Subject: Boxing kangaroo with hand controller

Hello all,

We sell science kits for ages eight and up and want a hydraulic boxing kangaroo that a child builds, fills at the tap and fights against a friend's. Boxer and hand controller come in one box. We plan 60,000 a year.

Each thumb throws one arm's punch, and the arm comes back by itself. A full punch may take no more than 16 N and 10 mm of thumb travel. Without letting go, the player also makes the boxer duck at least 12 degrees to either side, and pushes it about the table from the controller. Before a bout the child aims each arm high or low, inward or outward, and chooses a jab or an uppercut. A good hit under the chin should knock the head back; a shove or a body blow should not. The child should be able to see the water working.

The boxer should stand no taller than 210 mm. Boxer and controller together must stay under 300 g dry. It must use the soft PVC tube we already buy, 4 mm outside and 2.5 mm inside, cut at 360 mm, and our silicone oil sachet. No batteries. It has to pass EN 71-1. Children will overfill it and squeeze as hard as they can, and may put 50 N on a handle. Nothing may burst.

Our contract maker is a toy moulder. They run family tools, one resin and one colour at a time. They have no assembly line and no metal machining, so the child does all the assembly, without glue or screws. We need to land at about 9 dollars a set ex works, tools aside.

Please send a proposal with the weak points named.

Regards,
Product manager, science kits

The designer's answer:

**Three circuits, and no more**

The player has two thumbs and two hands. The thumbs are taken by the punches, so the duck has to come from moving a whole hand: one grip of the controller stands fixed and the other rocks. That makes three closed water circuits, each with a master cylinder, a tube and a slave.

Aiming could be hydraulic too. Raise and swing on both arms would add four circuits, with eight cylinders, eight rubber caps and four tubes. At 9 dollars that is out, and aiming happens before the bout anyway. Each shoulder gets two hinges set by hand, with clicks at 0, 22.5 and 45 degrees of raise and at 25 degrees in, straight and 25 degrees out. The clicks come from moulded acetal leaves, so they need no metal springs.

**Thumb to fist**

The arm piston pushes a lug 10.7 mm from the shoulder pivot. For a 62 degree punch it travels 10.9 mm. With equal bores the thumb would travel 10.9 mm too, over the limit. I give the grip cylinder a 10 mm bore and the arm cylinder 8.5 mm. At mid-stroke the area ratio is (8.18/9.85)² = 0.69, so the thumb moves 7.5 mm and its 16 N become 11 N at the arm.

The thumb can't pull, so the arm needs its own return. A stainless spring of 0.5 mm wire with 22 coils lies beside the barrel. It pulls 3.1 N at home and 6.5 N at full punch. I estimate 2.5 N of drag, so the thumb needs (6.5 + 2.5)/0.69 = 13 N at the end of the stroke.

I first look at putting the arm cylinders inside the torso. From trunnion to lug each one measures 38 mm at rest and 49 mm at full punch, and its nipple adds 13 mm. Without its breastplates the torso is 42 mm deep, and would be only 48 mm in a boxer of 210 mm. Each cylinder therefore hangs behind its shoulder on the arm's own bracket, and turns with the arm when it is aimed.

One link rod chooses the punch. Hung on the bracket's rear post, it opens the elbow by about 120 degrees as the upper arm swings: a jab. Hung on the upper arm's front post, it locks the forearm about 8 degrees above level, and the same swing lifts the fist to 70 degrees: an uppercut. The child pulls a cap and moves the rod. A sector of a 13-tooth gear at the elbow drives a 16-tooth idler and a pair of mitre gears, which roll the glove by 13/16 of the elbow's angle.

**Ducking both ways on one tube**

The hand can push and pull the rocking grip, so this circuit needs no spring. A second tube for the return would mean another pair of cylinders or sealed rods. I let suction do it. Both bores are 12.4 mm, and 0.08 MPa on about 115 mm² gives 9 N. The torso's weight takes an estimated 2.3 N and the waist piston's cap 1.4 N, 3.7 N in all.

The waist piston acts about 10 mm from the pivot and needs 4.9 mm for 14 degrees each way. The grip's 11.3 mm crank gives 5.9 mm over its 32.7 degrees; the extra millimetre takes up the play of the pins between hand and torso. Torso and grip have their own stops, so a strong hand doesn't drive these pistons onto their floors or collars.

**Bores that come straight off the core**

The maker has no metal machining, and a honed tube would break the price. The barrels are clear polycarbonate, so the child sees water and bubbles. Each bore tapers 0.6 degrees a side to release its core. Over the arm's stroke that changes the diameter by 0.23 mm, which would use up much of an O-ring's squeeze. I use rubber caps with two thin lips instead, one for pressure and one for suction. All six are NBR, since they run in the kit's silicone oil, which can swell silicone rubber. A slide forms each nipple whole, so no parting line runs under the tube.

The nipple is 3.4 mm for the 2.5 mm tube, and a clip squeezes the tube's wall onto it. There is no relief valve. I expect the tube to swell until the thumb pad or the grip meets its stop, at an estimated 4 bar in the arm circuits and 6 bar in the lean. Hoop stress in the lean barrel is then 0.6 × 12.4/(2 × 1.3) = 2.9 MPa, and its flat floor bends at about 0.75 × 0.6 × (6/1.5)² = 7.2 MPa. Polycarbonate yields near 60 MPa, but the tube's plasticiser can crack it sooner, so the nipples need a soak test. Overfilling can keep the thumb pad off its stop: 50 N on 76 mm² then gives 6.6 bar, for which clip and collar have to be worked out.

**Head, feet and the push**

The head hinges on a neck fin. A small acetal leaf must click over an edge before the head tips. At 1 mm thick it would take an estimated 0.6 N under the chin, and a slow 16 N push gives only about 0.55 N at the glove. I make it 0.8 mm. The force goes with the cube of the thickness, so it falls to 0.6 × 0.8³ = 0.3 N, or about 0.45 N with a friction of 0.2 on the ramp. Even without friction the catch still holds 8 N mm at the hinge. The head weighs 13 g, with its middle about 8 mm above the hinge, so only a shove of 8/(0.013 × 8) = 77 m/s² from behind tips it. On a boxer of about 150 g that takes 11.5 N, and the soft tubes bend well before. Knocked past its balance at 26 degrees, it falls back to 40 and stays there until a hand sets it up.

The boxer stands on its soles and on 20 mm heel wheels. Two small rollers behind sit 2 mm off the table, 32 mm behind the wheel axles, so it tips back less than 4 degrees before it rolls on all four. The tubes are the push rod. To keep them from sliding, the controller's clamp pinches all three from 4 to 3.4 mm, and the tail's hooks do the same to the two arm tubes.

**152 pieces without a screw**

At 60,000 a year everything rigid is injection moulded, in six groups of resin and colour that suit family tools. ABS does the frames and shells. Acetal does the pistons, the loose gears, and the click leaves of shoulders and head. Walls have about 1 degree of draft and pins 0.6. Pegs carry four crush ribs, 0.09 mm over their hole, for a child to press home. What must open for a refill snaps instead. The grips have 2 mm walls and the gloves 1.7 mm, to hold the mass down. The fists are closed and rounded with EN 71-1 in mind. Tube, spring, oil and rubber caps are bought.

For each side the child builds the hand, the arm with its cylinder, the leg, and the grip with its thumb cylinder; then come the two lean cylinders. Each master is filled under water and its tube filled from it. Controller, body and head follow. The arm tubes drop into the tail's hooks; the lean tube rises behind the back and comes down through the tail. Each tube is pushed on its full slave and clipped, and last the tail latches and clamp lid shut. A refill opens the same latches.

**Check against the brief**

- Thumb force, 16 N: 13 N by calculation. The drag is an estimate, so to be tested.
- Thumb travel, 10 mm: 7.5 mm by volume. Tube swell adds to it; to be tested.
- Arm's return: 3.1 N of spring at home against an estimated 2.5 N of drag; to be tested.
- Duck, 12 degrees: the stops allow 14 each way. The suction stroke rests on estimated drag, so to be tested.
- Aim, jab and uppercut: met, with two limits. With both shoulders swung in, the gloves' paths cross and the arms must punch in turn. Swung in and fully raised, a jabbing glove rests on the boxer's own snout until it punches; at full punch its middle is about 36 mm ahead of the nose. How long the bent leaves and the pulled cap's crush ribs keep their grip has to be tested.
- Knockout: not shown. At mid-stroke a slow 16 N push gives about 0.55 N at the glove and the catch takes up to 0.45 N, but 10 g of arm weight there would use up the difference. The arm has to be weighed and the leaf thinned to suit. Near full punch the spring leaves too little for that, so a late hit needs speed. Fast hits, body blows and shoves by hand are to be tested.
- Pushing about the table: to be tested.
- Visible water: met at the arm cylinders and tubes; the waist cylinder is mostly hidden.
- Height, 210 mm: met at 184 mm upright; an ear rises a few millimetres in a full duck.
- Mass, 300 g: estimated 240 g dry, to be weighed.
- Tube, oil, no batteries: met as to size and supply. The 360 mm cut isn't shown; the routes have to be measured at full duck and aim. The oil hardly swells the NBR caps, but they still need a soak test.
- EN 71-1, overfilling and 50 N on a handle: missed as long as a tube can blow off its nipple; the rest is to be tested.
- No glue, screws or machined metal: met. The push on the pegs has to be tried with eight-year-olds.
- 9 dollars: not costed; the maker has to price the pieces before release. Three circuits, moulded bores and moulded leaves serve it.

These weak spots stay open. A shoulder bracket yields from about 17 N knocked on its free end, so its spine must be deeper. The front edge of the pelvis bore that carries the torso beds in a little at 6 bar, and needs a wider bearing. The stepped partings of grips, mask and forearm shells shut at 1 to 2 degrees and will need upkeep, which the maker has yet to agree to.

One more is a hazard. The clips' light press on the nipples can vanish in moulding scatter, and then only the squeezed tube holds them. A tube could blow off at a child's face, so the clip's hard jaw must snap round the nipple by itself, though it will then push on harder. A narrower throat alone won't do. The jaw's arms are about 2.7 mm thick and 3 mm long, and to open by 0.1 mm each they would strain by roughly 1.5 × 2.7 × 0.1/3² = 4.5%, too much for ABS. Longer arms would bend, but would also give under the squeezed tube. How the hard jaw can bend while the other keeps its squeeze has to be worked out.

The model below still lacks that jaw, and can't be released without it.

design.py (build123d, millimetres) builds the pieces and their assembly, and ends with product, the parts list, where each made piece names the folder of its shop programs. Its other words: bodies: what moves as one, the first standing still; joins: how the copies of a body hold; joints: a tree, each at 0 in the pose drawn; stops: copies that meet at the end of a range; loops: pins that close a linkage; couples: gears, screws, belts and cables; springs: their two ends; cables: drawn only; order: each copy with the way it comes from, and how far; show: about six seconds of the product at work; bends: pressed aside as the other moves; yearly: how many are made in a year; spec: the ratings, loads, sizes and flows of such a product; drives: what moves each axis; tools: tool points with their payload. Part 1 of 4:

FILE: design.py
"""Hydraulic boxing kangaroo with its two-grip controller: mouldings that press and click together, worked by three water circuits."""

import functools
import math

from build123d import *


# x is the boxer's left, -y its front. Handed pieces are drawn for the left side and mirrored.
# Outlines are (y, z) for a pull along x, (x, z) along y, and (x, y) along z.

# Moulding and fits
DRAFT = 1.0  # degrees on walls
PIN_DRAFT = 0.6  # degrees on pins and their holes, which taper alike; the cylinders' bores too
WALL = 1.4
EDGE = 0.4  # edge break and lead-in
PRESS, SLIP, RIB = 0.09, 0.1, 0.25  # a peg's four crush ribs over its hole, its core under it, and a rib's share of its width
PLAY, SNUG = 0.25, 0.2  # a running pin under its hole; the same where a detent bears on it, and in the drive of the lean
CLAW, CLAW_T, CLAW_BACK = 0.55, 1.3, 0.3  # a snap arm's barb, the arm, and the slope of a catch that about 25 N pull open

# Legs: places are (y, z), planes are x
HIP, HIP_REAR = (-3, 62), (9.4, 55.4)
KNEE, KNEE_REAR = (-23, 36), (-9, 36)
ANKLE, ANKLE_REAR = (-6, 20), (-0.4, 21.5)
HEEL_AXLE, ROLLER_AXLE, STRUT_TOP = (7.5, 10), (39.5, 6), (6.5, 23.6)
HIP_X, THIGH_X, KNEE_X, SHIN_X, STRUT_X, FORK_X, FOOT_X = 15.5, 29.5, 31, 40.5, 36.5, 40.3, 44
HIP_PIN, HIP_REAR_PIN, KNEE_PIN, KNEE_REAR_PIN, PEG, SMALL_PEG, AXLE = 5, 4, 4, 3.5, 3, 2.2, 3.4
WHEEL_D, WHEEL_W, WHEEL_X = 20, 5.6, 43.8
ROLLER_D, ROLLER_W, ROLLER_X, ROLLER_PIN = 8, 3, 38.5, 2.2
FORK_SEAM, FORK_ENDS, FORK_PEGS = 38.2, [(24.5, 11.6), (34.4, 7.9)], [(27, 10.7), (32, 8.8)]
SHOE_TOP, SHOE_PEGS = 10, [-7, -20]
SOLE_TOP = [(4, 6.6), (-0.5, 6.6), (-5, 4.3), (-24, 3.8), (-36, 7.5)]
ARMOUR_PEG, ARMOUR_SEAT = (THIGH_X, -9.6), 54.5
TRIM_SEAT, TAB_W, TAB_Y = 46, 4.4, (-18.5, -23.5)
ARMOUR_RIM = [(7, 57), (0, 53.4), (-4, 53.8), (-10, 50.4), (-14, 47.5), (-24, 47.5)]
TRIM_RIM = [(-13, 46.2), (-19, 41.4), (-30, 41.4)]

# Pelvis, waist and tail: places are (x, z), planes are y
BELT_SEAM, BELT_PARTING, PELVIS_BACK, PELVIS_TOP = 7, 69.4, 24, 76.5
BELT_PEG = (12.6, HIP[1])
WAIST, WAIST_PIN, WAIST_PEG, TOWER = (0, 83), 6, 4.6, (14.3, 20.5)
LEAN_PIN, LEAN_PIN_D, LEAN_LUG = (-10.2, 85.8), 4.4, (-1, 2)
TONGUE = [(1.3, 73.4), (2.8, 78.4)]  # a flank of the spine's tongue, which ends the lean in a notch of the pelvis
ROD_Y, ROD_D, ROD_LENGTH, ROD_TOP, ROD_FOOT = 11, 3, 23, (11, 91), (10, 73.5)
BAR_PEG, BAR_FACE = (0, 92.4), 20.7  # peg
TAIL_PEGS = [60, 68]
TAIL_PIN, TAIL_PIN_D, TAIL_DRUM, TAIL_UNDER, TAIL_SEAT, TAIL_TOP = (0, 49), 5, 8.6, 69.3, 71.6, 76
HOOK_ANGLE, HOOK_REACH, HOOK_Z, HOOK_END, HOOK_CHEEKS = 28, 22, 67.7, 27.2, (1.6, 3.1)
LATCH_PIN, LATCH_CATCH = (11, TAIL_SEAT), 69.4
TAIL_TUBE_Y, TAIL_SLOT_FLOOR = (34, 57.5), 59

# Torso and head, standing upright
RAISE_AXIS, SHOULDER_Y, RAISE_PIN = (17.5, 115.3), -2.7, 5
CHEST_FRONT, CHEST_FACE, CHEST_WALL, CHEST_SEAM, WING_BACK, BACK_FACE, BACK_TOP = -16.3, -12.5, -10.3, 7, 10.7, 26, 124
CHEST_PEGS, FIN_PEGS, PLATE_PEGS = [101, 117], [113, 120], [(7, 101), (12, 107)]
HEAD_AXIS, HEAD_PIN, HEAD_SEAM, FIN_HALF, THROAT_SEAT = (-6, 139), 3, -3, 2.5, 118
CATCH_ROOT, CATCH_T, CATCH_W, CATCH_PRELOAD = (3.4, 131.6), (0.8, 0.6), 4, 0.3  # the head's catch; its leaf's thickness at root and tip
CATCH_STEP, CATCH_LIFT, CATCH_RAMP, ROLL_PEG = (-5.4, 129.6), 0.5, 40, 125.6  # the edge in the skull that it clicks over
MASK_PARTING, MASK_PEG, THROAT_PEG, THROAT_FACE, NOSE_PEG, NOSE_FACE = -5.5, (5, 151), (4.8, 130.8), -15, (0, 135.8), -35
MASK_RIM = [(HEAD_SEAM, 148), (-4.2, 140), (-5.7, 135.8), (-8.6, 132.8), (-13, 131.3), (-22.7, 131), (-28, 127.6), (-33, 126), (-42, 126)]
EAR_ROOT, EAR_SPREAD, EAR_ROLL, EAR_PEG, EAR_PEG_D, EAR_PEG_X = (12, -5, 157), 40, 12, (0.5, 4.5), 4.2, (-2, 4)

# Shoulder, from the raise axis
SWING_AXIS, KNUCKLE_D, KNUCKLE_HALF, SWING_PIN = (7.1, -2.7), 8, 6, 3.6
RAISE_STEPS, SWING_STEPS = (0, 22.5, 45), (-25, 0, 25)
DIAL_R, DIAL_HUB, DIAL_T, DIAL_SHAFT, DIAL_FLAT, YOKE_BACK = 4.8, 4, 3.4, 3.8, 1.3, -2.5
DETENT_EYE, DETENT_SEAT, DETENT_W, BOW_R, BOW_T = (-1.5, 7.6), WING_BACK + 0.3, 3.6, 6.1, 1.6
NOTCH_DEPTH, NOTCH_FLANK, NOTCH_R, NUB_PRELOAD = 0.6, 50, 0.3, 0.35  # each nub is drawn so far into its notch; 0.1 of that takes up the pivot's play
LEAF_T, LEAF_W, LEAF_X, LEAF_TENON = (1.6, 0.8), 6.6, 2.5, (-2.5, 2.5, -8.8, -6.6)  # the leaves taper from root to tip, and a click strains them by 1.2 %

# Arm, from the punch axis: places are (y, z), planes are x outward
ELBOW, FRONT_POST, REAR_POST, LUG, TRUNNION = (-16.3, -27), (-14.2, 1.8), (12.2, -20.1), (9.5, -5), (45.4, 8.2)
FOREARM_TAIL, LINK_LENGTH = (10.2, -7.2), 38
REST_ANGLE, REST_REACH, REST_FACE = -20, 6.4, -2.6  # the block on which the spring lays the arm back
POST_D, POST_SEAT, POST_END, CAP_STEM, TAIL_EYE, LUG_PIN, TRUNNION_PIN = 5.6, 19.3, 23.7, 3, 3.6, 4, 5
BRACKET_X, BRACKET_BACK, ARM_X, SHOULDER_END, ELBOW_SEAT, ELBOW_END = (4, 7.2), 2.4, 7.8, 18, 11, 22
LUG_X, LUG_HEAD, LUG_HEAD_T, ROD_EYE = (9.2, 12.5), 5.2, 1.1, (-1.7, 4)  # the lug's bearing, and the head of its pin
CYLINDER_X, WRIST_X, FOREARM_PARTING, FOREARM_SIDE, SHELL_RIM = 14.4, 17, 21.8, 24, -4.9
MODULE, SECTOR_TEETH, IDLER_TEETH, GEAR_W, BACKLASH, IDLER_HUB = 0.75, 13, 16, 3, 0.2, 0.5
SECTOR_PHASE = -10  # rolls the glove in by a few degrees
IDLER = (-MODULE * (SECTOR_TEETH + IDLER_TEETH) / 2, 0)
MITRE_TEETH, MITRE_TIP, MITRE_TOE, MITRE_BACK, IDLER_PIN = 12, 4.6, 3.1, 6.2, 2.6
WRIST_BLOCK, WRIST_SHAFT, WRIST_KEY, GLOVE_Y, SHELL_PEG = (-19.2, -30.1), 4, 3.4, -30.4, (18, -11)
GLOVE_PEGS = [(-18.5, 2.6), (-10.5, -4.6)]

# Cylinders, along z from the middle of the outlet boss: (bore at the mouth, outside, length, a lip over the bore), bores
# The caps are 50 Shore A and run in the kit's silicone oil. Each has two thin lips, sized to the widest place of the bore that they reach.
ARM_CYLINDER, GRIP_CYLINDER, LEAN_CYLINDER = (8.5, 10.8, 23, 0.45), (10, 13, 28, 0.45), (12.4, 15, 22, 0.6)
FLOOR, OUTLET_D, SKIRT, LID, BARB, LEAD_IN = 5.5, 7.5, 5.2, 1.6, 0.35, (0.35, 1.1)
PISTON_T, PISTON_PIN, LEAN_PISTON_PIN, LEAN_FREE = 1.6, 2.6, 5, 7
SEAL_T, LIP_T, LIP_FREE = 3.8, 0.75, 1.4
BUTTON = (5.4, 4.4), (1.2, 2, 2.4, SEAL_T)  # a button's neck and head under the bore; the heights of its shoulder, rim and top, and of the cap's face
LEAN_SEAL_T, LEAN_SEAL_LEAD = 5, 0.6  # the lean returns by suction, so its caps are thicker; a countersink leads them over their buttons
LEAN_BUTTON = (7.4, 5.4), (2.4, 3.2, 3.8, LEAN_SEAL_T)  # its shoulder keeps the cap on against a full vacuum
ARM_ROD, GRIP_ROD, LEAN_ROD, ROD_SLEEVE = 5, 7, 9, 2.4
TUBE_D, TUBE_BORE = 4, 2.5  # soft PVC
NIPPLE_D, NIPPLE_TIP, NIPPLE_BORE, NIPPLE_LENGTH = 3.4, 2.5, 1.35, 7  # it stretches the tube's bore by a third, and its outside to 4.6
NIPPLE_ROOT, NIPPLE_GROOVE, NIPPLE_FLANGE, NIPPLE_DRAFT = 4, 3.4, 0.6, 0.5
CLIP_JAWS, CLIP_SEAT, CLIP_THROAT = (-1.3, 2.6), 4.3, 4.1
TUBE_PINCHED = 3.4  # in the clamps, which carry the push from the controller to the boxer
NIPPLE_SEAT, GRIP_NIPPLE_SEAT, WAIST_OUTLET = 6, 8.2, (0, 3.6)
SPRING_POST, SPRING_X, SPRING_D, SPRING_WIRE, SPRING_NECK, SPRING_GROOVE = 16, 9.7, 4.8, 0.5, 3, 1
SPRING_COILS, SPRING_FREE, SPRING_TENSION = 22, 20.1, 1.2  # with this initial tension, in N, it pulls 3.1 N at home and 6.5 N at full punch
PLUNGER_LENGTH, MASTER_CRANK = 26.5, 9.4
SLAVE_AT, SLAVE_PEGS, SLAVE_ROD_TOP = (0, -3, 46), [10, 19], 4.3

# Controller, from the middle of its front edge
CONTROLLER_AT = (2, 163)
BASE_X, BASE_DEPTH, BASE_H, BASE_WALL, BASE_PARTING = (-55, 57), 41, 12, 4.2, 6
GRIP_PIVOT, GRIP_CRANK, MASTER_PIVOT, MASTER_Y, GRIP_PIN, PIVOT_PIN, LINK_PIN = (-45, 10.6), 11.3, (-6, 15), 22, 7, 4, 3.6
PIVOT_SEAT = 0.6  # the pins' heads lie so deep in the walls
GRIP_RIM, GRIP_X, HEAD_X, GRIP_BOSS, GRIP_SLOPE, ROCKER_FOOT = 35, 42.5, 47.5, (15, 82.6), 7.5, 20.4
TOE_Z, TOE_X, TOE_W, TOES, KEEL_STOP = 6, 32, 4.2, [4.7, 32.1], 4.2
TENON, TENON_TOP, TENON_WALL, FOOT_CATCH = (41, 52.6, 11, 29), 25, 2, 3.6  # the fixed grip stands over this hollow tenon of the base
STRIP_PEGS, LATCH_PEGS, LATCH_CLAW = [(-2, 64), (4.2, 29)], [(22, 85), (23, 69)], (0.4, 7, 4)  # the claw's face, reach and width
COVER_PEGS, NOSE_CLAWS, FIN_AT = (38.5, 6.8), (42.2, 46.4, 6.9), (GRIP_X, -6.8, 98)
CLAMP_X, CLAMP_DEPTH, CLAMP_TOP, CLAMP_TUBE_Z, TUBE_PITCH = 10, 6, 19, 16.4, 5
CLAMP_PEGS, CLAMP_TENON, CLAMP_KEY, LID_PEG, LID_END, LID_T, END_PEGS = (7, 6), (12.1, 15.1, 2.6, 5), (0, 7.5), 8.4, 10.4, 1.8, [14, 23]
BUNDLE_AT, BUNDLE_SLOPE, BUNDLE_YAW = (6.6, 103, 36.4), 36, -5

LEAN, LEAN_LIMIT, PUNCH_LIMIT, HEAD_LIMIT = -7, 14, 62, 40  # the head passes its balance at 26 degrees, and stays back
LEFT, RIGHT = 1, -1
RAISE, SWING, PUNCH = {LEFT: 22.5, RIGHT: 0}, {LEFT: 25, RIGHT: -25}, {LEFT: 0, RIGHT: 0}
GRIP_LIMITS = (-32.7, 0)
GRIP_ROCK = -23.3


# ---------------------------------------------------------------- moulded features


def spot(axis, at, h):
    """The point of an outline at height h along the pull."""
    a, b = at[:2]
    return Vector({"x": (h, a, b), "y": (a, h, b), "z": (a, b, h)}[axis])


def polar(r, angle, about=(0, 0)):
    return about[0] + r * math.cos(math.radians(angle)), about[1] + r * math.sin(math.radians(angle))


def turn(point, angle, about=(0, 0)):
    a, b = point[0] - about[0], point[1] - about[1]
    return polar(math.hypot(a, b), math.degrees(math.atan2(b, a)) + angle, about)


def heading(a, b):
    return math.degrees(math.atan2(b[1] - a[1], b[0] - a[0]))


def both(half):
    """A symmetric outline from its right half."""
    return [*half, *((-p[0], *p[1:]) for p in reversed(half))]


def pair(at):
    return [at, (-at[0], *at[1:])]


def box(a0, a1, b0, b1):
    return [(a0, b0), (a1, b0), (a1, b1), (a0, b1)]


def bar(a, b, width):
    """The outline of a straight bar from a to b."""
    across = heading(a, b) + 90
    return [polar(side * width / 2, across, end) for end, side in ((a, 1), (a, -1), (b, -1), (b, 1))]


def contour(axis, outline, h, r=0.0, inset=0.0):
    """An outline at height h, moved in by inset, with corner radius r or a corner's own third number."""
    points = [Vector(*p[:2]) for p in outline]
    hand = math.copysign(1, sum(a.cross(b).Z for a, b in zip(points, points[1:] + points[:1])))
    corners = []
    for k, p in enumerate(points):
        before, after = p - points[k - 1], points[(k + 1) % len(points)] - p
        a, b = before.normalized(), after.normalized()
        tip = p + Vector(-a.Y - b.Y, a.X + b.X) * (hand * inset / (1 + a.dot(b)))
        half = math.acos(max(-1, min(1, a.dot(b)))) / 2
        radius = outline[k][2] if len(outline[k]) > 2 else r
        if not radius:
            corners.append([tip])
            continue
        radius = min(radius, 0.45 * min(before.length, after.length) / math.tan(half))
        radius = max(radius - math.copysign(1, a.cross(b).Z * hand) * inset, 0.15)
        reach = radius * math.tan(half)
        corners.append([tip - a * reach, tip + (b - a).normalized() * (radius / math.cos(half) - radius), tip + b * reach])
    corners = [[spot(axis, tuple(p), h) for p in corner] for corner in corners]
    edges = []
    for corner, following in zip(corners, corners[1:] + corners[:1]):
        if len(corner) == 3:
            edges.append(Edge.make_three_point_arc(*corner))
        edges.append(Edge.make_line(corner[-1], following[0]))
    return Wire(edges)


def feature(solid, mode):
    if mode != Mode.PRIVATE:
        add(solid, mode=mode)
    return solid


def levels(low, widest, high, edge, draft):
    """Heights and insets of a feature that narrows both ways from its widest plane and ends in an edge break."""
    found = [(widest, 0)]
    for end in (low, high):
        depth = abs(end - widest)
        if depth:
            way, broken = math.copysign(1, end - widest), min(edge, depth)
            inset = (depth - broken) * math.tan(math.radians(draft))
            if 0 < broken < depth - 1e-6:
                found.append((end - way * broken, inset))
            found.append((end, inset + broken))
    return sorted(found)


def plate(axis, outline, low, widest, high, r=0.8, edge=EDGE, draft=DRAFT, mode=Mode.ADD):
    """An outline extruded with draft both ways from its widest plane."""
    return feature(Solid.make_loft([contour(axis, outline, h, r, inset) for h, inset in levels(low, widest, high, edge, draft)], ruled=True), mode)


def slab(axis, outline, root, tip, r=0.8, edge=EDGE, draft=DRAFT, mode=Mode.ADD):
    """An outline extruded with draft from root to tip."""
    return plate(axis, outline, root, root, tip, r, edge, draft, mode)


def pocket(axis, outline, mouth, floor, r=0.8):
    slab(axis, outline, mouth, floor, r, 0, mode=Mode.SUBTRACT)


def profile(axis, outline, low, high, r=0.0, mode=Mode.SUBTRACT):
    """A straight extrusion across the pull."""
    return slab(axis, outline, low, high, r, 0, 0, mode)


def skin(axis, rows, r, inset=0.0, ruled=False, mode=Mode.ADD):
    """A sculpted body, lofted through rows of (height, outline) or (height, outline, inset)."""
    return feature(Solid.make_loft([contour(axis, row[1], row[0], r, inset + sum(row[2:])) for row in rows], ruled), mode)


def faceted(corners, r, mode=Mode.ADD):
    """A body of flat facets, with every edge rounded by r; corners are the centres of its corner radii."""
    return feature(offset(ConvexPolyhedron(corners, mode=Mode.PRIVATE), r, mode=Mode.PRIVATE).solid(), mode)


def turned(start, toward, steps, mode=Mode.ADD):
    """A revolve from start, through steps of (distance, diameter)."""
    frame = Plane(Vector(start), z_dir=Vector(toward) - Vector(start))
    section = [(0, 0, steps[0][0]), *((d / 2, 0, s) for s, d in steps), (0, 0, steps[-1][0])]
    return feature(Solid.revolve(Face(Wire.make_polygon(section)), 360, Axis.Z).moved(frame.location * Rot(0, 0, 37)), mode)


def drum(axis, at, d, low, widest, high, edge=EDGE, draft=DRAFT, mode=Mode.ADD):
    """A round boss that narrows both ways from its widest plane."""
    return turned(spot(axis, at, 0), spot(axis, at, 1), [(h, d - 2 * inset) for h, inset in levels(low, widest, high, edge, draft)], mode)


def boss(axis, at, d, root, tip, edge=EDGE, draft=DRAFT, mode=Mode.ADD):
    return drum(axis, at, d, root, root, tip, edge, draft, mode)


def pin(axis, at, d, root, tip, fit=0.0):
    """A round pin with its lead-in, for a hole of diameter d; fit is what it has over the hole."""
    boss(axis, at, d + fit + 0.01, root - math.copysign(0.5, tip - root), tip, 0.3, PIN_DRAFT)


@functools.cache
def ribbed(d, length, journal=0.0, ribs_end=None, draft=PIN_DRAFT):
    """A peg along z for a hole of diameter d: full round as far as journal, and from there a core with crush ribs."""
    rod = lambda over, end, edge: boss("z", (0, 0), d + over + math.tan(math.radians(draft)), -0.5, end, edge, draft, Mode.PRIVATE)
    cross = [turn(at, 90 * k) for k in range(4) for at in ((d, -RIB * d / 2), (d, RIB * d / 2), (RIB * d / 2, RIB * d / 2))]
    crests = rod(PRESS, ribs_end or length - 0.2, 0.2) & profile("z", cross, -1, length, mode=Mode.PRIVATE)
    return rod(-SLIP, length, 0.3).fuse(crests, *([rod(PRESS, journal, 0)] if journal else [])).solid()


def peg(axis, at, d, root, tip, journal=0.0, ribs_end=None):
    """A pin that is pressed into a hole of diameter d."""
    frame = Plane(spot(axis, at, root), x_dir=spot(axis, (1, 0), 0), z_dir=spot(axis, (0, 0), tip - root))
    add(ribbed(d, round(abs(tip - root), 3), journal, ribs_end).moved(frame.location))


def hole(axis, at, d, mouth, floor):
    boss(axis, at, d, mouth, floor, 0, PIN_DRAFT, Mode.SUBTRACT)


def running(d, beyond):
    """The hole in which the core of a peg for a hole of diameter d runs, from so far beyond the peg's root."""
    return d - SLIP - 2 * beyond * math.tan(math.radians(PIN_DRAFT)) + SNUG


def vee(tip, way, depth):
    """The outline of a detent's notch or nub: a V with a rounded point at tip, which opens along the angle way."""
    half = 90 - NOTCH_FLANK
    return [(*tip, NOTCH_R), *(polar(depth / math.cos(math.radians(half)), way + side * half, tip) for side in (1, -1))]


def claw(face, way, root, seat, back=0.0):
    """The outline (across, along) of a snap arm from root. At seat its barb stands out from face toward way; back slopes the catch, so that a hand pulls it off."""
    barb = [(0, 0), (CLAW, back), (CLAW, back + 0.3), (-0.2, back + 1.7), (0.15 - CLAW_T, back + 1.7)]
    return [(face, root), *((face + way * across, seat + math.copysign(along, seat - root)) for across, along in barb), (face - way * CLAW_T, root)]


def ribs(start, toward, first, pitch, count, d, core):
    """A moulded coil: a row of rounded ribs on a core."""
    rib = [(-0.75, core), (-0.55, d - 0.7), (-0.2, d), (0.2, d), (0.55, d - 0.7), (0.75, core)]
    turned(start, toward, [(first + k * pitch + s, across) for k in range(count) for s, across in rib])


def mirrored(part):
    return mirror(part, Plane.YZ)


# ---------------------------------------------------------------- legs


@functools.cache
def make_left_thigh():
    beam = [(7, ARMOUR_SEAT), (-12, ARMOUR_SEAT), (-14, 51), (-14, TRIM_SEAT), (-22, TRIM_SEAT), (-24.5, 41.5), (-24.5, 36), (-19, 35.5), (-14.5, 42), (-8, 47.5), (-1, 51.5), (7, 51.5)]
    coring = [(-3, 53), (-11, 53), (-12.4, 50.5), (-12.4, 45.8), (-8.8, 48.9)]
    tab = [(TAB_Y[0], 45), (TAB_Y[0], 53.4), (-19.6, 53.6), (TAB_Y[1], 48.8), (TAB_Y[1], 45)]
    damper = [(5.6, 50.5), (-12.5, 42.2)]
    with BuildPart() as thigh:
        plate("x", beam, 25, THIGH_X, 33, r=0.6)
        plate("x", box(-7, 9, 52, 57), 21, 25.1, 30)  # web between the hip bosses
        drum("x", HIP, 13, HIP_X, 25.1, 25.6, edge=0.5)
        drum("x", HIP_REAR, 8.6, HIP_X, THIGH_X, 30)
        drum("x", HIP_REAR, 9.3, 22, THIGH_X, 30.1, edge=0.2)
        plate("x", tab, KNEE_X - TAB_W / 2, THIGH_X, KNEE_X + TAB_W / 2, r=0, edge=0)
        # mock damper under the thigh
        turned(*(spot("x", end, THIGH_X) for end in damper), [(0, 3.4), (2.5, 3.4), (2.5, 5.8), (7, 5.8), (7, 4.8), (13, 4.8), (13, 5.4), (14.4, 5.4), (14.4, 3.4), (23, 3.4)])
        drum("x", damper[0], 4.4, 26.5, THIGH_X, 32.6)
        # knee
        drum("x", KNEE, 9, 26, THIGH_X, 33.2)
        slab("x", [(-19, 39.6), (-9, 39.4), (-7.5, 37), (-11, 34), (-19, 36.4)], 31, 34)
        boss("x", KNEE_REAR, 6.8, 31, 36.2)
        peg("x", KNEE, KNEE_PIN, 33.2, 39.5)
        peg("x", KNEE_REAR, KNEE_REAR_PIN, 36.2, 41.5)
        peg("x", KNEE_REAR, KNEE_REAR_PIN, 31, 28.2)
        peg("z", ARMOUR_PEG, 2.6, ARMOUR_SEAT, 58)
        pocket("x", coring, 33, 27, r=0.5)
        pocket("x", [(-15.2, 44.6), (-21.2, 44.6), (-22.6, 41), (-18.4, 39)], 25, 31.2, r=0.6)
        hole("x", HIP, HIP_PIN, HIP_X, 23.2)
        hole("x", HIP, 8.4, 25.6, 25.1)
        hole("x", HIP, 3, 25.1, 24.2)
        hole("x", HIP_REAR, HIP_REAR_PIN, HIP_X, 22.5)
        hole("x", HIP_REAR, 5.8, 30.1, 24)
        hole("x", KNEE, 6, 24.5, 31.4)
        hole("x", damper[0], 1.8, 32.6, 31.6)
    return thigh.part


def make_right_thigh():
    return mirrored(make_left_thigh())


@functools.cache
def make_left_shin():
    foot = [(-13.8, SHOE_TOP), (-13.6, 13), (-11.5, 18), (-7.5, 19), (-3.6, 16), (-3.2, SHOE_TOP)]
    tongue = [(-12.5, SHOE_TOP + 0.6), (-12.5, 13.4), (-20, 11.2), (-25.3, 11.2), (-26.3, SHOE_TOP), (-15.5, SHOE_TOP)]
    laces = [(-15.6, 12.7), (-17.9, 12), (-20.2, 11.3)]
    stay, stay_x = (-4, 13), 47
    with BuildPart() as shin:
        plate("x", foot, 37.6, SHIN_X, 50, r=1.2, edge=1)
        drum("x", ANKLE, 9, 36.2, SHIN_X, 44.6)
        boss("x", ANKLE, 5, 44.6, 45.8)
        drum("x", ANKLE_REAR, 5.4, 36.2, SHIN_X, 46)
        drum("x", KNEE, 7.6, 33.2, SHIN_X, 43.8)
        drum("x", KNEE_REAR, 8, 36.2, SHIN_X, 44.4, edge=0.8)
        boss("x", KNEE_REAR, 5.4, 44.4, 45.2)
        # two mock rams from knee to ankle
        turned(spot("x", KNEE, SHIN_X), spot("x", ANKLE, SHIN_X), [(2.6, 5.4), (8, 5.4), (8.4, 4.2), (15, 4.2), (15.3, 6), (18.5, 6), (18.5, 4.6), (20.6, 4.6)])
        turned(spot("x", KNEE_REAR, SHIN_X), spot("x", ANKLE_REAR, SHIN_X), [(2.4, 4.8), (6.5, 4.8), (6.8, 3.4), (11, 3.4), (11.3, 4.8), (15.2, 4.8)])
        plate("x", bar(ANKLE_REAR, STRUT_TOP, 3.2), 39.8, SHIN_X, 43)
        drum("x", STRUT_TOP, 4.6, 39.6, SHIN_X, 43.6)
        # stay that carries the wheel's axle
        slab("x", box(-6, -2.9, 10.4, 15.2), stay_x, 38.4, r=0, edge=0, draft=0.6)
        slab("x", [(-5.6, 15.1), (-2, 15.1), (8, 12.2), (8, 7.8), (0, 8.8), (-2.4, 10.5), (-5.6, 10.5)], stay_x, 48.6)
        slab("x", bar(stay, HEEL_AXLE, 2), 48.6, 49.8, r=0.5)
        boss("x", HEEL_AXLE, 6, stay_x, 50.6)
        boss("x", stay, 4, 48, 51.2)
        slab("x", tongue, SHIN_X, FOOT_X + 3.5, r=0.3, edge=0.2, draft=0.6)
        for lace in laces:
            boss("x", lace, 1.8, SHIN_X, FOOT_X + 3.2)
        for y in SHOE_PEGS:
            peg("z", (FOOT_X, y), PEG, SHOE_TOP, 1.9)
        pocket("x", [(-12, 11.6), (-11.8, 13), (-10.8, 15), (-5.2, 14.6), (-4.9, 11.6)], 37.6, 47)
        hole("x", ANKLE, 5.8, 36.2, 42.8)
        hole("x", KNEE, KNEE_PIN, 33.2, 41)
        hole("x", KNEE_REAR, KNEE_REAR_PIN, 36.2, 42.4)
        hole("x", KNEE_REAR, 1.6, 45.2, 44.2)
        hole("x", ANKLE_REAR, 2.6, 36.2, 42)
        hole("x", STRUT_TOP, SMALL_PEG, 39.6, 42.6)
        hole("x", stay, 1.8, 51.2, 49.4)
        hole("x", HEEL_AXLE, AXLE, 40.7, 51)
    return shin.part


def make_right_shin():
    return mirrored(make_left_shin())


CALF_ROWS = [(33.5, 28.9, -8.4, 3.0), (30.5, 29.2, -5.8, 3.1), (27.5, 31, -3.4, 2.8), (24.5, 33.2, -1.8, 2.3), (22, 33.8, -0.6, 2.1)]  # z, x, y, half depth


@functools.cache
def make_left_calf():
    with BuildPart() as calf:
        drum("x", KNEE_REAR, 9, 26.6, 28.9, 31)
        drum("x", ANKLE_REAR, 5.8, 31.4, 33.8, 36.2)
        skin("z", [(z, [(x - 1.7, y - w + 0.5), (x, y - w), (x + 1.7, y - w + 0.5), (x + 1.7, y + w - 0.5), (x, y + w), (x - 1.7, y + w - 0.5)]) for z, x, y, w in CALF_ROWS], 0.6)
        peg("x", ANKLE_REAR, 2.6, 36.2, 41)
        hole("x", KNEE_REAR, KNEE_REAR_PIN, 31, 28)
        hole("x", KNEE_REAR, 4.6, 26.6, 27)
        hole("x", ANKLE_REAR, 3, 31.4, 34.4)
    return calf.part


def make_right_calf():
    return mirrored(make_left_calf())


@functools.cache
def make_left_strut():
    eye = (26.5, 17.4)
    with BuildPart() as strut:
        drum("x", HEEL_AXLE, 11, 34.8, STRUT_X, 40.7, edge=0.9)
        plate("x", bar((6.8, 14), (5.2, 23), 2.6), 35.2, STRUT_X, 38)
        plate("x", [(3.2, 22), (2.6, 26), (6, 27), (10, 25.4), (9, 21.2)], 34, STRUT_X, 39.6, r=1.6)
        coil = spot("x", (8.5, 23.8), STRUT_X), spot("x", eye, STRUT_X)
        turned(*coil, [(0, 2.8), (18, 2.8)])
        ribs(*coil, 2.6, 2.4, 6, 5.8, 2.6)
        drum("x", eye, 4.4, 34.8, STRUT_X, 38.1)
        plate("x", bar(eye, (27.4, 12), 2.6), 35.3, STRUT_X, 37.7)
        # open truss from the hub to the roller's barrel
        plate("x", [(11.5, 12), (19, 14.4), (26.5, 14), (26, 9), (19, 9.6), (11.5, 8)], 35, STRUT_X, 38, r=1.5)
        profile("x", [(15, 11.2), (19, 12.7), (23, 12.4), (23, 11), (19, 11.2), (15, 10.2)], 34, 39, r=0.4)
        turned(*(spot("x", end, STRUT_X) for end in FORK_ENDS), [(0, 5.6), (0.8, 7), (9.8, 6.2), (10.5, 5)])
        plate("x", bar(FORK_ENDS[1], ROLLER_AXLE, 4.4), 34.6, STRUT_X, 36.8, edge=0)
        plate("x", bar(FORK_PEGS[1], FORK_ENDS[1], 4.2), 34.7, STRUT_X, 36.7, edge=0)
        drum("x", ROLLER_AXLE, 6, 34.4, STRUT_X, 36.8, edge=0.3)
        profile("x", box(20, 40, 2, 15.2), FORK_SEAM, 42)
        for at in FORK_PEGS:
            peg("x", at, SMALL_PEG, FORK_SEAM, 41.6)
        peg("x", STRUT_TOP, SMALL_PEG, 39.6, 42.3)
        peg("x", HEEL_AXLE, AXLE, 40.7, 49.8, journal=6.2)
        hole("x", HEEL_AXLE, 4.6, 34.8, 38.6)
        hole("x", STRUT_TOP, 2.8, 34, 37.6)
        hole("x", eye, 1.8, 38.1, 36.9)
        hole("x", ROLLER_AXLE, ROLLER_PIN, 36.8, 34)
    return strut.part


def make_right_strut():
    return mirrored(make_left_strut())


@functools.cache
def make_left_fork():
    with BuildPart() as fork:
        turned(*(spot("x", end, FORK_X) for end in FORK_ENDS), [(-1.5, 5.2), (-0.8, 6.6), (9.8, 6.2), (10.5, 5)])
        plate("x", bar(FORK_PEGS[1], ROLLER_AXLE, 3.8), 40.2, FORK_X, 41.8, edge=0)
        drum("x", ROLLER_AXLE, 5.2, 40.2, FORK_X, 42.2, edge=0.3)
        profile("x", box(20, 40, 2, 18), 35, FORK_SEAM)
        for at in FORK_PEGS:
            hole("x", at, SMALL_PEG, FORK_SEAM, 42)
        hole("x", ROLLER_AXLE, ROLLER_PIN, 40.2, 43)
    return fork.part


def make_right_fork():
    return mirrored(make_left_fork())


def make_heel_wheel():
    rim, hub, spokes = 6.6, 6.2, 4
    with BuildPart() as wheel:
        with BuildSketch(Plane.XZ):
            with Locations(((rim + WHEEL_D / 2) / 2, 0)):
                RectangleRounded(WHEEL_D / 2 - rim, WHEEL_W, 1.5)
        revolve(axis=Axis.Z)
        for k in range(spokes):
            plate("z", bar(polar(2.4, 360 / spokes * k + 45), polar(rim + 0.6, 360 / spokes * k + 45), 1.6), -1.5, 0, 1.5, r=0)
        drum("z", (0, 0), hub, -2.9, 0, 3)
        hole("z", (0, 0), AXLE + PRESS + PLAY, -3.1, 3.2)
    return wheel.part


def make_roller():
    with BuildPart() as roller:
        drum("z", (0, 0), ROLLER_D, -ROLLER_W / 2, 0, ROLLER_W / 2, edge=0.7)
        for way in (1, -1):
            pin("z", (0, 0), ROLLER_PIN, way * ROLLER_W / 2, way * 4.3, -PLAY)
    return roller.part


SHOE_PLAN = both([(7.4, -2.6), (7.7, -13), (8.3, -15), (8.2, -27.5), (5.1, -32.9)])


def make_shoe():
    with BuildPart() as shoe:
        skin("z", [(3, SHOE_PLAN), (8.9, SHOE_PLAN, 0.35), (SHOE_TOP, SHOE_PLAN, 1.1)], 1.6, ruled=True)
        slab("z", both([(6.5, -27.3), (4.2, -31.4)]), SHOE_TOP - 0.5, SHOE_TOP + 0.4, r=1, edge=0.3)  # toe cap
        for side in (1, -1):  # collar beside the laces
            cheek = lambda outer, front: [(side * x, y) for x, y in box(3.9, outer, front, -14.1)]
            skin("z", [(9, cheek(7.7, -22.5)), (13.4, cheek(7.2, -16), 0.2)], 0.6, ruled=True)
        slab("z", both([(5.9, -4.2), (6.6, -27), (4.1, -31.3)]), 2, SHOE_TOP - WALL, 1, 0, mode=Mode.SUBTRACT)
        for y in SHOE_PEGS:
            boss("z", (0, y), 5.2, SHOE_TOP - WALL, 6)
            hole("z", (0, y), PEG, SHOE_TOP, 5)
        profile("x", [*SOLE_TOP, (-36, 0), (4, 0)], -12, 12)
    return shoe.part


def make_sole():
    plan = both([(7.6, 3), (8.8, -5), (9.2, -27.5), (5.8, -34.2)])
    tread = [(-36, 4.8), (-25, 0), (-4, 0), (4, 2.9)]
    with BuildPart() as sole:
        slab("z", plan, 8, 0, r=1.5, edge=0.7, draft=3)
        profile("x", [*SOLE_TOP, *tread], -12, 12, mode=Mode.INTERSECT)
        pocket("z", box(-6.2, 6.2, -24.5, -5), 6, WALL, r=1.5)
        for y in SHOE_PEGS:
            boss("z", (0, y), 5.2, 1, 5.6)
            hole("z", (0, y), PEG, SHOE_TOP, WALL)
        slab("z", box(-3.7, 3.7, -2.9, 6), -1, 8, edge=0, mode=Mode.SUBTRACT)  # notch for the wheel
    return sole.part


ARMOUR_ROWS = [(5.8, 28.5, 38.6, 58.2), (1.2, 24.5, 40.8, 62), (-4.5, 21.3, 42.2, 62.1), (-10, 19.4, 42.9, 60), (-15, 19.6, 42.6, 56.8), (-19, 21.6, 40.6, 53.2), (-22.8, 24.6, 37.6, 49)]  # y, x to x, top


def armour_form(inset):
    def arch(x0, x1, top):
        w = x1 - x0
        return [(x0 - 0.5, 38), (x1 + 0.5, 38), (x1 - 0.3, top - 0.27 * w), (x1 - 0.2 * w, top - 0.07 * w), (x1 - 0.38 * w, top), (x0 + 0.38 * w, top), (x0 + 0.2 * w, top - 0.07 * w), (x0 + 0.3, top - 0.27 * w)]

    rows = [(y, arch(*sizes)) for y, *sizes in ARMOUR_ROWS]
    return skin("y", rows, 3, inset, mode=Mode.PRIVATE)


@functools.cache
def make_left_thigh_armour():
    with BuildPart() as armour:
        add(armour_form(0))
        add(armour_form(1.6), mode=Mode.SUBTRACT)
        add(boss("z", ARMOUR_PEG, 4.6, 59.6, ARMOUR_SEAT, mode=Mode.PRIVATE) & armour_form(0.8))
        hole("z", ARMOUR_PEG, 2.6, ARMOUR_SEAT, 58.3)
        profile("x", [*ARMOUR_RIM, (-24, 30), (7, 30)], 10, 50)
        pocket("z", [(10, -10.3), (26.3, -10.3), (26.3, -0.5), (30.7, 2.5), (30.7, 9), (10, 9)], 64, 46)  # room for the hip
        pocket("z", box(KNEE_X - 2.7, KNEE_X + 2.7, -26, TAB_Y[0] + 0.5), 57, 46, r=0.5)  # notch for the tab
    return armour.part


def make_right_thigh_armour():
    return mirrored(make_left_thigh_armour())


def trim_room(grown):
    floor, ceiling = both([(10.7, -10), (10, -21.4), (6.6, -26.7)]), both([(9.9, -10.6), (8.2, -19.4), (5, -23.9)])
    return skin("z", [(40, floor), (42.5, floor, 0.2), (TRIM_SEAT, ceiling)], 1, -grown, True, Mode.PRIVATE)


def make_knee_trim():
    brim, crown = both([(12.2, -13.6), (11.5, -22), (7.4, -28.3)]), both([(11.3, -15.2), (9.6, -19.6), (5.8, -24.4)])
    with BuildPart() as trim:
        skin("z", [(40.5, brim), (43, brim, 0.1), (47.5, crown)], 1, ruled=True)
        add(trim_room(0), mode=Mode.SUBTRACT)
        profile("x", [*TRIM_RIM, (-30, 30), (-13, 30)], -15, 15)
        profile("z", box(-(TAB_W - PRESS / 2) / 2, (TAB_W - PRESS / 2) / 2, TAB_Y[1], TAB_Y[0]), 44, 48)
        for x, _ in pair((3.6, 0)):
            pocket("z", box(x - 1.1, x + 1.1, -30, -26.9), 46, 43.3, r=0)
    return trim.part


# ---------------------------------------------------------------- pelvis, waist and tail


def make_pelvis():
    band, seat = both([(14.6, PELVIS_TOP), (16.8, 73.5), (16.8, 70)]), both([(HIP_X, 71), (HIP_X, 52.4), (9, 51), (5, 53)])
    parting = TOWER[0]
    with BuildPart() as pelvis:
        plate("y", seat, BELT_SEAM, parting, 16, edge=0, draft=0.6)
        slab("y", both([(13, 71), (13, 56), (9, 53.2)]), 16, PELVIS_BACK, edge=1.4, r=2)
        skin("y", [(BELT_SEAM, band, 0.13), (parting, band), (18, band, 0.07), (PELVIS_BACK, both([(9.5, 73.6), (12.4, 72), (12.4, 70.2)]))], 0.6, ruled=True)
        slab("y", [(-6.3, 75), (6.3, 75), (5.2, 88.2, 5), (-5.2, 88.2, 5)], *TOWER)
        for side in (1, -1):
            across = lambda *sizes: [(side * x, z) for x, z in box(*sizes)]
            peg("x", HIP_REAR, HIP_REAR_PIN, side * HIP_X, side * 22)
            slab("y", across(11.4, 14.8, 59, 66.4), 15.5, 21.4, r=0.9, edge=0.6)  # pad on the flank
            boss("y", (side * ROD_FOOT[0], ROD_FOOT[1]), 5.95, parting, 23, 0.2, 0.6)  # ring round the socket's pin
            pocket("y", across(6.4, 19, 64.4, 69.9), BELT_SEAM, parting)  # window on the waist rod
            pocket("y", across(6.6, 13.9, 68, 79), BELT_SEAM, TOWER[0])
            pocket("y", across(3, 9.6, 55, 62.6), BELT_SEAM, 22.2)
            pocket("y", across(6.2, 10.4, 63.9, 69.4), BELT_SEAM, 22.2)
            pocket("y", across(2.8, 4.8, 63.9, 66.6), BELT_SEAM, 22.2, r=0.5)
            pocket("y", across(8, 13.6, 54, 59.6), BELT_SEAM, parting - 0.4)
            hole("y", (side * BELT_PEG[0], BELT_PEG[1]), SMALL_PEG, BELT_SEAM, 12)
            hole("y", (side * ROD_FOOT[0], ROD_FOOT[1]), PEG, TOWER[0], 19)
            hole("y", (side * ROD_FOOT[0], ROD_FOOT[1]), 3.9, 25, 18.5)
        hole("y", WAIST, WAIST_PIN, TOWER[0] - 0.2, 21)
        for z in SLAVE_PEGS:
            hole("y", (0, SLAVE_AT[2] + z), PEG, BELT_SEAM, 15)
        for z in TAIL_PEGS:
            hole("y", (0, z), PEG, PELVIS_BACK, 17)
        low, high = (turn(at, LEAN_LIMIT, WAIST) for at in TONGUE)
        slab("y", both([high, polar(-1.2, heading(low, high), low)]), BELT_SEAM, parting, 0, 0, 0.6, Mode.SUBTRACT)  # notch for the tongue
        pocket("y", box(-2.8, 2.8, 72.9, 75), parting, 21)
        pocket("y", box(-4.2, 4.2, 68, 71), BELT_SEAM, 15.6)
        pocket("y", box(-2, 2, 76.7, 78.3), parting, 18.8)  # narrow, since the tower's foot carries the lean piston's thrust
    return pelvis.part


def make_belt():
    waist, crown = both([(16.8, BELT_SEAM), (16.2, -3), (11.8, -11), (4, -15)]), both([(14.6, BELT_SEAM - 0.18), (13.4, -3), (10.4, -9.6), (3.6, -13.4)])
    cheek_side = [(-11, 71), (-11, 58), (-6.5, 52), (0, 52), (7.2, 58.5), (7.2, 71)]
    room = SLAVE_AT[1]
    with BuildPart() as belt:
        for side in (1, -1):
            slab("z", [(side * x, y) for x, y in [(9.2, -10.4), (12, -10.3), (HIP_X + 0.1, -7), (HIP_X + 0.1, BELT_SEAM - 0.02), (9.2, BELT_SEAM - 0.02)]], BELT_PARTING, 51, r=0.6, edge=0, draft=0.6)
        profile("x", cheek_side, -20, 20, r=2, mode=Mode.INTERSECT)
        skin("z", [(BELT_PARTING, waist), (72.4, waist, 0.1), (75.8, crown)], 1, ruled=True)
        slab("z", both([(12.3, -6), (11.5, -10.7), (3.9, -14.7)]), BELT_PARTING, 65.6, edge=0.5)  # buckle
        for side in (1, -1):
            slab("z", [(side * x, y) for x, y in bar((13.2, -7.2), (11.9, -9.6), 2.4)], BELT_PARTING, 73, r=0.4)  # belt loop
            peg("x", HIP, HIP_PIN, side * HIP_X, side * 22.6)
            peg("y", (side * BELT_PEG[0], BELT_PEG[1]), SMALL_PEG, BELT_SEAM, 11.5)
            slab("z", [(side * x, y) for x, y in box(10.7, 13.9, -5.2, 4.8)], 51, 71.4, edge=0, draft=0.6, mode=Mode.SUBTRACT)
        profile("x", [(3, 75.9), (-4.5, 73.2), (-17, 72.6), (-17, 78), (3, 78)], -20, 20)
        plate("z", [(-9.3, 20), (-9.3, room - 9.3, 8.4), (9.3, room - 9.3, 8.4), (9.3, 20)], 50, BELT_PARTING, 77, 0, 0, -0.6, Mode.SUBTRACT)  # room for the lean barrel
        for at in pair((9.6, -8.2)):
            drum("z", at, 3.8, 55, 67.4, 68, edge=0.6)  # steadies the barrel
    return belt.part


def make_rod_socket():
    """Guides a waist rod, and rocks on its pin; origin on the pin's axis."""
    with BuildPart() as socket:
        turned((0, 0, 0), (0, 0, 1), [(-2.6, 5.2), (-2.2, 6), (6.1, 6), (6.5, 5.2)])
        drum("y", (0, 0), 4.2, BELT_SEAM + 0.2 - ROD_Y, 0, TOWER[0] - 0.15 - ROD_Y, edge=0.2)
        pin("y", (0, 0), PEG, TOWER[0] - 0.15 - ROD_Y, 9.5, -PLAY)
        profile("x", box(8.6, 10, -0.5, 0.5), -2, 2)  # slot in the pin's end
        hole("z", (0, 0), ROD_D + 0.14, 6.5, -3)
    return socket.part


def make_waist_rod():
    """Origin on the axis of its top pin."""
    with BuildPart() as rod:
        turned((0, 0, 0), (0, 0, -1), [(0, ROD_D - PLAY), (ROD_LENGTH - EDGE, ROD_D - PLAY), (ROD_LENGTH, 2)])
        drum("y", (0, 0), 4.6, -2.6, 0, 3.2)
        pin("y", (0, 0), PEG, 3.2, 14.2, -PLAY)
        profile("x", box(13, 15, -0.5, 0.5), -2, 2)  # slot in the pin's end
    return rod.part


WAIST_BAR_BACK = 23.4


def make_waist_bar():
    outline = both([(14.4, 94.4), (14.4, 87.6), (5.4, 87.6), (5, 78.2, 4)])
    with BuildPart() as cross:
        plate("y", outline, BAR_FACE, WAIST_BAR_BACK, WAIST_BAR_BACK + 0.4, r=1.5)
        for at in pair(ROD_TOP):
            boss("y", at, 6, BAR_FACE, ROD_Y + 3.4)
            hole("y", at, PEG, ROD_Y + 3.2, 25)
        for side in (1, -1):
            for z in (ROD_TOP[1] - 2.7, ROD_TOP[1] + 2.7):  # rims beside the rods' pins
                slab("y", box(side * 6.4, side * 13.4, z - 0.55, z + 0.55), WAIST_BAR_BACK, 25.2, r=0.4, edge=0.2)
        boss("y", WAIST, 7.4, WAIST_BAR_BACK, 26)
        drum("x", (26, WAIST[1]), 2, -2.6, 0, 2.6, 0.2)  # mock pin of the coil's eye
        coil = (0, WAIST_BAR_BACK + 0.3, 85.5), (0, WAIST_BAR_BACK + 0.3, 95)
        turned(*coil, [(0, 2.8), (8.6, 2.8)])
        ribs(*coil, 1.9, 2, 4, 5.4, 2.6)
        hole("y", WAIST, WAIST_PEG, BAR_FACE, 24.6)
        hole("y", BAR_PEG, SMALL_PEG, BAR_FACE, 23.6)
    return cross.part


def make_waist_cap():
    """The pin by which the lean piston moves the torso; origin under its head."""
    with BuildPart() as cap:
        boss("z", (0, 0), 7, 0, 2.4)
        peg("z", (0, 0), LEAN_PIN_D, 0, -8, journal=3.3)
        pocket("z", box(-2.4, 2.4, -0.6, 0.6), 2.4, 1.6, r=0.5)
    return cap.part


TAIL_GAP, TAIL_KEY = 2.15, (42.8, 45)  # half the room between the side plates; the tail bar's key lies in it
TAIL_SLOTS = [(box(-TAIL_GAP, TAIL_GAP, TAIL_TUBE_Y[0] - 3.2, 40.6), TAIL_SLOT_FLOOR), (box(-TAIL_GAP, TAIL_GAP, 38, TAIL_KEY[1] + 1), TAIL_SEAT)]


def make_tail():
    arm = [(PELVIS_BACK + 1, 70), (PELVIS_BACK + 1, 72.4), (29, TAIL_TOP), (TAIL_KEY[1], TAIL_TOP), (TAIL_KEY[1], TAIL_SEAT - 0.1, 0), (47, TAIL_SEAT - 0.1, 0), (47, 67.6), (39, 68.6), (30, 60)]
    top = TAIL_TOP + 1.5
    with BuildPart() as tail:
        plate("x", [(PELVIS_BACK, 56.5), (PELVIS_BACK, 71.4), (30.4, 71.4), (30.4, 60.6), (27.5, 56.5)], -4.4, 0, 4.4, r=0.6)
        plate("x", arm, -3.7, 0, 3.7, r=0.6, edge=0.3)
        turned(spot("z", TAIL_PIN, 0), spot("z", TAIL_PIN, 1), [(67.3, 1), (67.4, TAIL_DRUM - 0.8), (67.8, TAIL_DRUM), (TAIL_SEAT - 0.03, TAIL_DRUM), (TAIL_SEAT, TAIL_PIN_D + 0.4)])
        peg("z", TAIL_PIN, TAIL_PIN_D, TAIL_SEAT, top)
        profile("x", box(TAIL_PIN[1] - 0.5, TAIL_PIN[1] + 0.5, top - 0.6, top + 1), -3, 3)  # mock screw slot
        for z in TAIL_PEGS:
            peg("y", (0, z), PEG, PELVIS_BACK, 18)
        for way in (1, -1):
            pocket("x", [(25.4, 58.2), (25.4, 70.4), (29.4, 74), (29.4, 62.4), (27, 58.2)], way * 4.6, way)
        for outline, floor in TAIL_SLOTS:  # the lean tube rises between the plates
            pocket("z", outline, TAIL_TOP, floor, r=0.8)
    return tail.part


def on_hook(side, reach, across=0.0):
    """A place on an arm of the tail bar, in plan."""
    x, y = polar(across, HOOK_ANGLE + 90, polar(reach, HOOK_ANGLE, TAIL_PIN))
    return side * x, y

def tail_arm():
    """An arm of the tail bar, along x from its pin: two cheeks with the latch's pin, the tube's saddle and the catch between them."""
    (inner, outer), saddle = HOOK_CHEEKS, HOOK_Z - TUBE_PINCHED / 2
    side = [(2, TAIL_UNDER), (2, TAIL_TOP), (18.8, TAIL_TOP, 2), (19.2, 72.4), (HOOK_END, 72.4), (HOOK_END + 0.2, TAIL_SEAT), (HOOK_END, 63.4, 4), (18, 63.4, 3), (12, TAIL_UNDER)]
    throat = [(HOOK_REACH - 2.2, 74), (HOOK_REACH - 2, saddle, 1.8), (HOOK_REACH + 2, saddle, 1.8), (HOOK_REACH + 2.2, 74)]
    with BuildPart(mode=Mode.PRIVATE) as arm:
        plate("z", box(2, HOOK_END, -outer, outer), 62, TAIL_SEAT, TAIL_TOP, r=0, edge=0.3)
        profile("y", side, -5, 5, mode=Mode.INTERSECT)
        profile("y", throat, -5, 5)
        plate("z", box(6.6, HOOK_REACH - 2.8, -inner, inner), 62, TAIL_SEAT, TAIL_TOP + 1, 0, 0, -DRAFT, Mode.SUBTRACT)
        slab("z", box(HOOK_REACH - 3, HOOK_REACH, -inner - 0.03, inner + 0.03), TAIL_TOP, saddle + 1.4, 0, 0, 0.6, Mode.SUBTRACT)
        slab("z", box(HOOK_END - 1.8, HOOK_END + 1, -inner - 0.1, inner + 0.1), 62, LATCH_CATCH, 0, 0, 0.6, Mode.SUBTRACT)
        drum("y", LATCH_PIN, SMALL_PEG, -inner - 0.2, 0, inner + 0.2, 0, 0)
    return arm.part


def make_tail_bar():
    bolts, face = pair((6.2, 72.6)), 58.6
    with BuildPart() as yoke:
        boss("z", TAIL_PIN, TAIL_DRUM, TAIL_SEAT, TAIL_TOP + 1.3, 0.9)
        slab("z", box(SLIP - TAIL_GAP, TAIL_GAP - SLIP, TAIL_KEY[0], 46), TAIL_SEAT, TAIL_TOP - 0.2, r=0.4, edge=0, draft=0.6)
        plate("z", both([(7.4, 55.2), (10.4, 56.8), (10.4, face - 0.4)]), TAIL_UNDER + 0.1, TAIL_SEAT, TAIL_TOP - 0.1, r=0.4, edge=0.3)
        plate("z", box(-1.2, 1.2, 52, 56), TAIL_UNDER + 0.2, TAIL_SEAT, TAIL_TOP - 0.2, r=0)
        drum("z", (0, TAIL_TUBE_Y[1]), 7, TAIL_UNDER + 0.05, TAIL_SEAT, TAIL_TOP + 0.2)
        for side in (1, -1):
            add(Pos(*TAIL_PIN) * Rot(0, 0, 90 - side * (90 - HOOK_ANGLE)) * tail_arm())
        for x, z in bolts:  # mock bolts on square pads
            plate("z", box(x - 2.2, x + 2.2, 57, face), z - 2.2, TAIL_SEAT, z + 2.2, r=0, edge=0.2)
            boss("y", (x, z), 2.4, face - 0.2, face + 0.7, 0.3)
        slab("z", box(-3.9, 3.9, 40, 47.2), 66, TAIL_SEAT, 0, 0, mode=Mode.SUBTRACT)
        hole("z", TAIL_PIN, TAIL_DRUM + 0.25, 66, TAIL_SEAT)  # laps over the tail's drum
        hole("z", TAIL_PIN, TAIL_PIN_D, TAIL_SEAT, TAIL_TOP + 1.5)
        hole("z", (0, TAIL_TUBE_Y[1]), TUBE_D + 0.3, TAIL_TOP + 1, TAIL_UNDER - 1)
    return yoke.part


def make_tail_latch():
    """Clips on its pin, swings down on the tube and clicks under the catch; a nail lifts the claw off. x runs along the tail bar's arm."""
    (x, z), half, presser = LATCH_PIN, HOOK_CHEEKS[0] - 0.15, HOOK_Z + TUBE_PINCHED / 2
    hook = claw(HOOK_END + 0.05, -1, 73, LATCH_CATCH - 0.05)
    body = [(x - 2.2, z - 1.7), (x - 2.2, 73.8), (14, 78.8), (26.3, 79.2), (26.3, 76.2), *reversed(hook), (25, 75.7), (25, 77.8, 0.5), (23.7, 77.8, 0.5), (23.7, presser, 0.5), (20.3, presser, 0.5), (20.3, 72.6), (x + 2.2, 73.6, 0.6), (x + 2.2, z - 1.7)]
    jaws = [(x - 1.4, z - 1.8), (x - 0.95, z - 1), (x - 0.95, z), (x - 0.6, z + 3, 0.5), (x + 0.6, z + 3, 0.5), (x + 0.95, z), (x + 0.95, z - 1), (x + 1.4, z - 1.8)]
    with BuildPart() as latch:
        plate("y", body, -half, 0, half, r=0, edge=0, draft=0.6)
        plate("y", [(11.6, TAIL_TOP + 0.3), (12.8, TAIL_TOP + 0.3), (14.8, 78.5), (22, 78.8), (22, 79.9), (14.2, 79.5)], -2.4, 0, 2.4, r=0.3, edge=0.2)
        plate("y", [(20.6, 78.7), (29, 79.1), (29, 80.3), (20.6, 79.95)], -3.6, 0, 3.6, r=0.4, edge=0.2)  # finger tab
        drum("y", LATCH_PIN, SMALL_PEG + SLIP, -2, 0, 2, 0, 0, Mode.SUBTRACT)
        profile("y", jaws, -2, 2)
        for way in (1, -1):
            pocket("y", [(15, 74.6), (15.6, 77.6), (22.5, 77.8, 2.6), (22.5, 73.8)], way * half, way * 0.7)
    return latch.part


# ---------------------------------------------------------------- torso


def on_dial(side, at):
    return side * (RAISE_AXIS[0] + at[0]), RAISE_AXIS[1] + at[1]


BACK_PARTING, NECK_ROLL = CHEST_SEAM + 0.4, 5.4
PACK_PANEL, PACK_SIDE = box(15, 21.6, 107, 117.4), (8.9, 10)  # a sunk panel in each side of the pack; its rim keeps clear of the detent


def make_back():
    wings = both([(12, BACK_TOP), (14, 125.4), (18.4, 125.4), (23, 118), (23, 112), (18.4, 105.2), (14, 103)])
    pack = both([(PACK_SIDE[1], BACK_TOP), (PACK_SIDE[1], 104.4), (15, 103), (15, 98.5), (12, 96)])
    with BuildPart() as back:
        plate("y", wings, CHEST_SEAM, BACK_PARTING, WING_BACK, r=1.2)
        plate("y", pack, CHEST_SEAM, BACK_PARTING, BACK_FACE - 1.2, r=1, edge=0)
        skin("y", [(BACK_FACE - 1.2, pack, (BACK_FACE - 1.2 - BACK_PARTING) * math.tan(math.radians(DRAFT))), (BACK_FACE, pack, 1.5)], 1, ruled=True)
        slab("y", both([(12.6, BACK_TOP - 0.2), (13, 120.5), (9, 118)]), WING_BACK - 1, BACK_FACE - 2, r=0.8, edge=0.6)
        for side in (1, -1):  # sloping shoulders
            skin("y", [(20, box(side * 3.1, side * 20, BACK_TOP + 0.1, 126)), (27, box(side * 2.9, side * 20, 120, 126))], 0, ruled=True, mode=Mode.SUBTRACT)
        drum("x", (BACK_PARTING, 125.3), NECK_ROLL, -7, 0, 7, edge=0.8)  # neck roll
        # spine, down to the waist pivot and out to the lean pin
        plate("y", both([(5.2, 97), (5.2, 80.6, 2), TONGUE[1], (*TONGUE[0], 0.6)]), CHEST_SEAM, BACK_PARTING, TOWER[0] - 0.2, r=0)
        slab("y", box(-4.8, 4.8, 89.4, 97), TOWER[0] - 0.2, BAR_FACE, edge=0)
        plate("y", bar(LEAN_PIN, (-2, 86.8), 7.4), 3.2, BACK_PARTING, 7.8)
        drum("y", LEAN_PIN, 8, LEAN_LUG[1] + 0.2, BACK_PARTING, 7.9)
        pin("y", WAIST, WAIST_PIN, TOWER[0] - 0.2, BAR_FACE, -SNUG)
        peg("y", WAIST, WAIST_PEG, BAR_FACE, 24.2)
        peg("y", BAR_PEG, SMALL_PEG, BAR_FACE, 23.3)
        for side in (1, -1):
            for way in (1, -1):
                eye = on_dial(side, (DETENT_EYE[0], way * DETENT_EYE[1]))
                boss("y", eye, 3.8, WING_BACK - 0.5, DETENT_SEAT, 0)  # keeps the detent's leaf off the wing
                peg("y", eye, SMALL_PEG, DETENT_SEAT, DETENT_SEAT + DETENT_W)
            hole("y", on_dial(side, (0, 0)), RAISE_PIN, CHEST_SEAM - 0.2, 12)
            pocket("x", PACK_PANEL, side * PACK_SIDE[1], side * PACK_SIDE[0], r=1.4)
            pocket("y", [(side * x, z) for x, z in [(2.5, 119.6), (7.9, 119.6), (7.9, 103), (13, 101.4), (11.4, 97.8), (2.5, 97.8)]], CHEST_SEAM, BACK_FACE - 2)
        pocket("y", box(-3.2, 3.2, 90.8, 96), CHEST_SEAM, 18.6)
        pocket("y", [(-7.7, 122.3), (-7.7, 118), (-2.7, 118), (-2.7, 119.7), (2.7, 119.7), (2.7, 118), (7.7, 118), (7.7, 122.3)], CHEST_SEAM, 18.6, r=0.5)
        hole("y", WAIST, 6, 3, 12.2)
        hole("y", WAIST, 2.4, 12.2, BAR_FACE)
        hole("y", LEAN_PIN, LEAN_PIN_D, LEAN_LUG[0] - 0.2, 7)
        hole("y", (0, ROLL_PEG), SMALL_PEG, BACK_PARTING + 3.2, 6)
        pocket("y", box(-3.6, 3.6, 95, 110), BACK_FACE, BACK_FACE - 0.8, r=0.5)  # channel down the back, with two slots
        for low, high in ((98.5, 102.8), (104.2, 108.5)):
            pocket("y", box(-1.5, 1.5, low, high), BACK_FACE, 16, r=0.5)
        for z in CHEST_PEGS:
            hole("y", (0, z), PEG, CHEST_SEAM, 14)
        for z in FIN_PEGS:
            hole("y", (0, z), SMALL_PEG, BACK_FACE, 20)
    return back.part
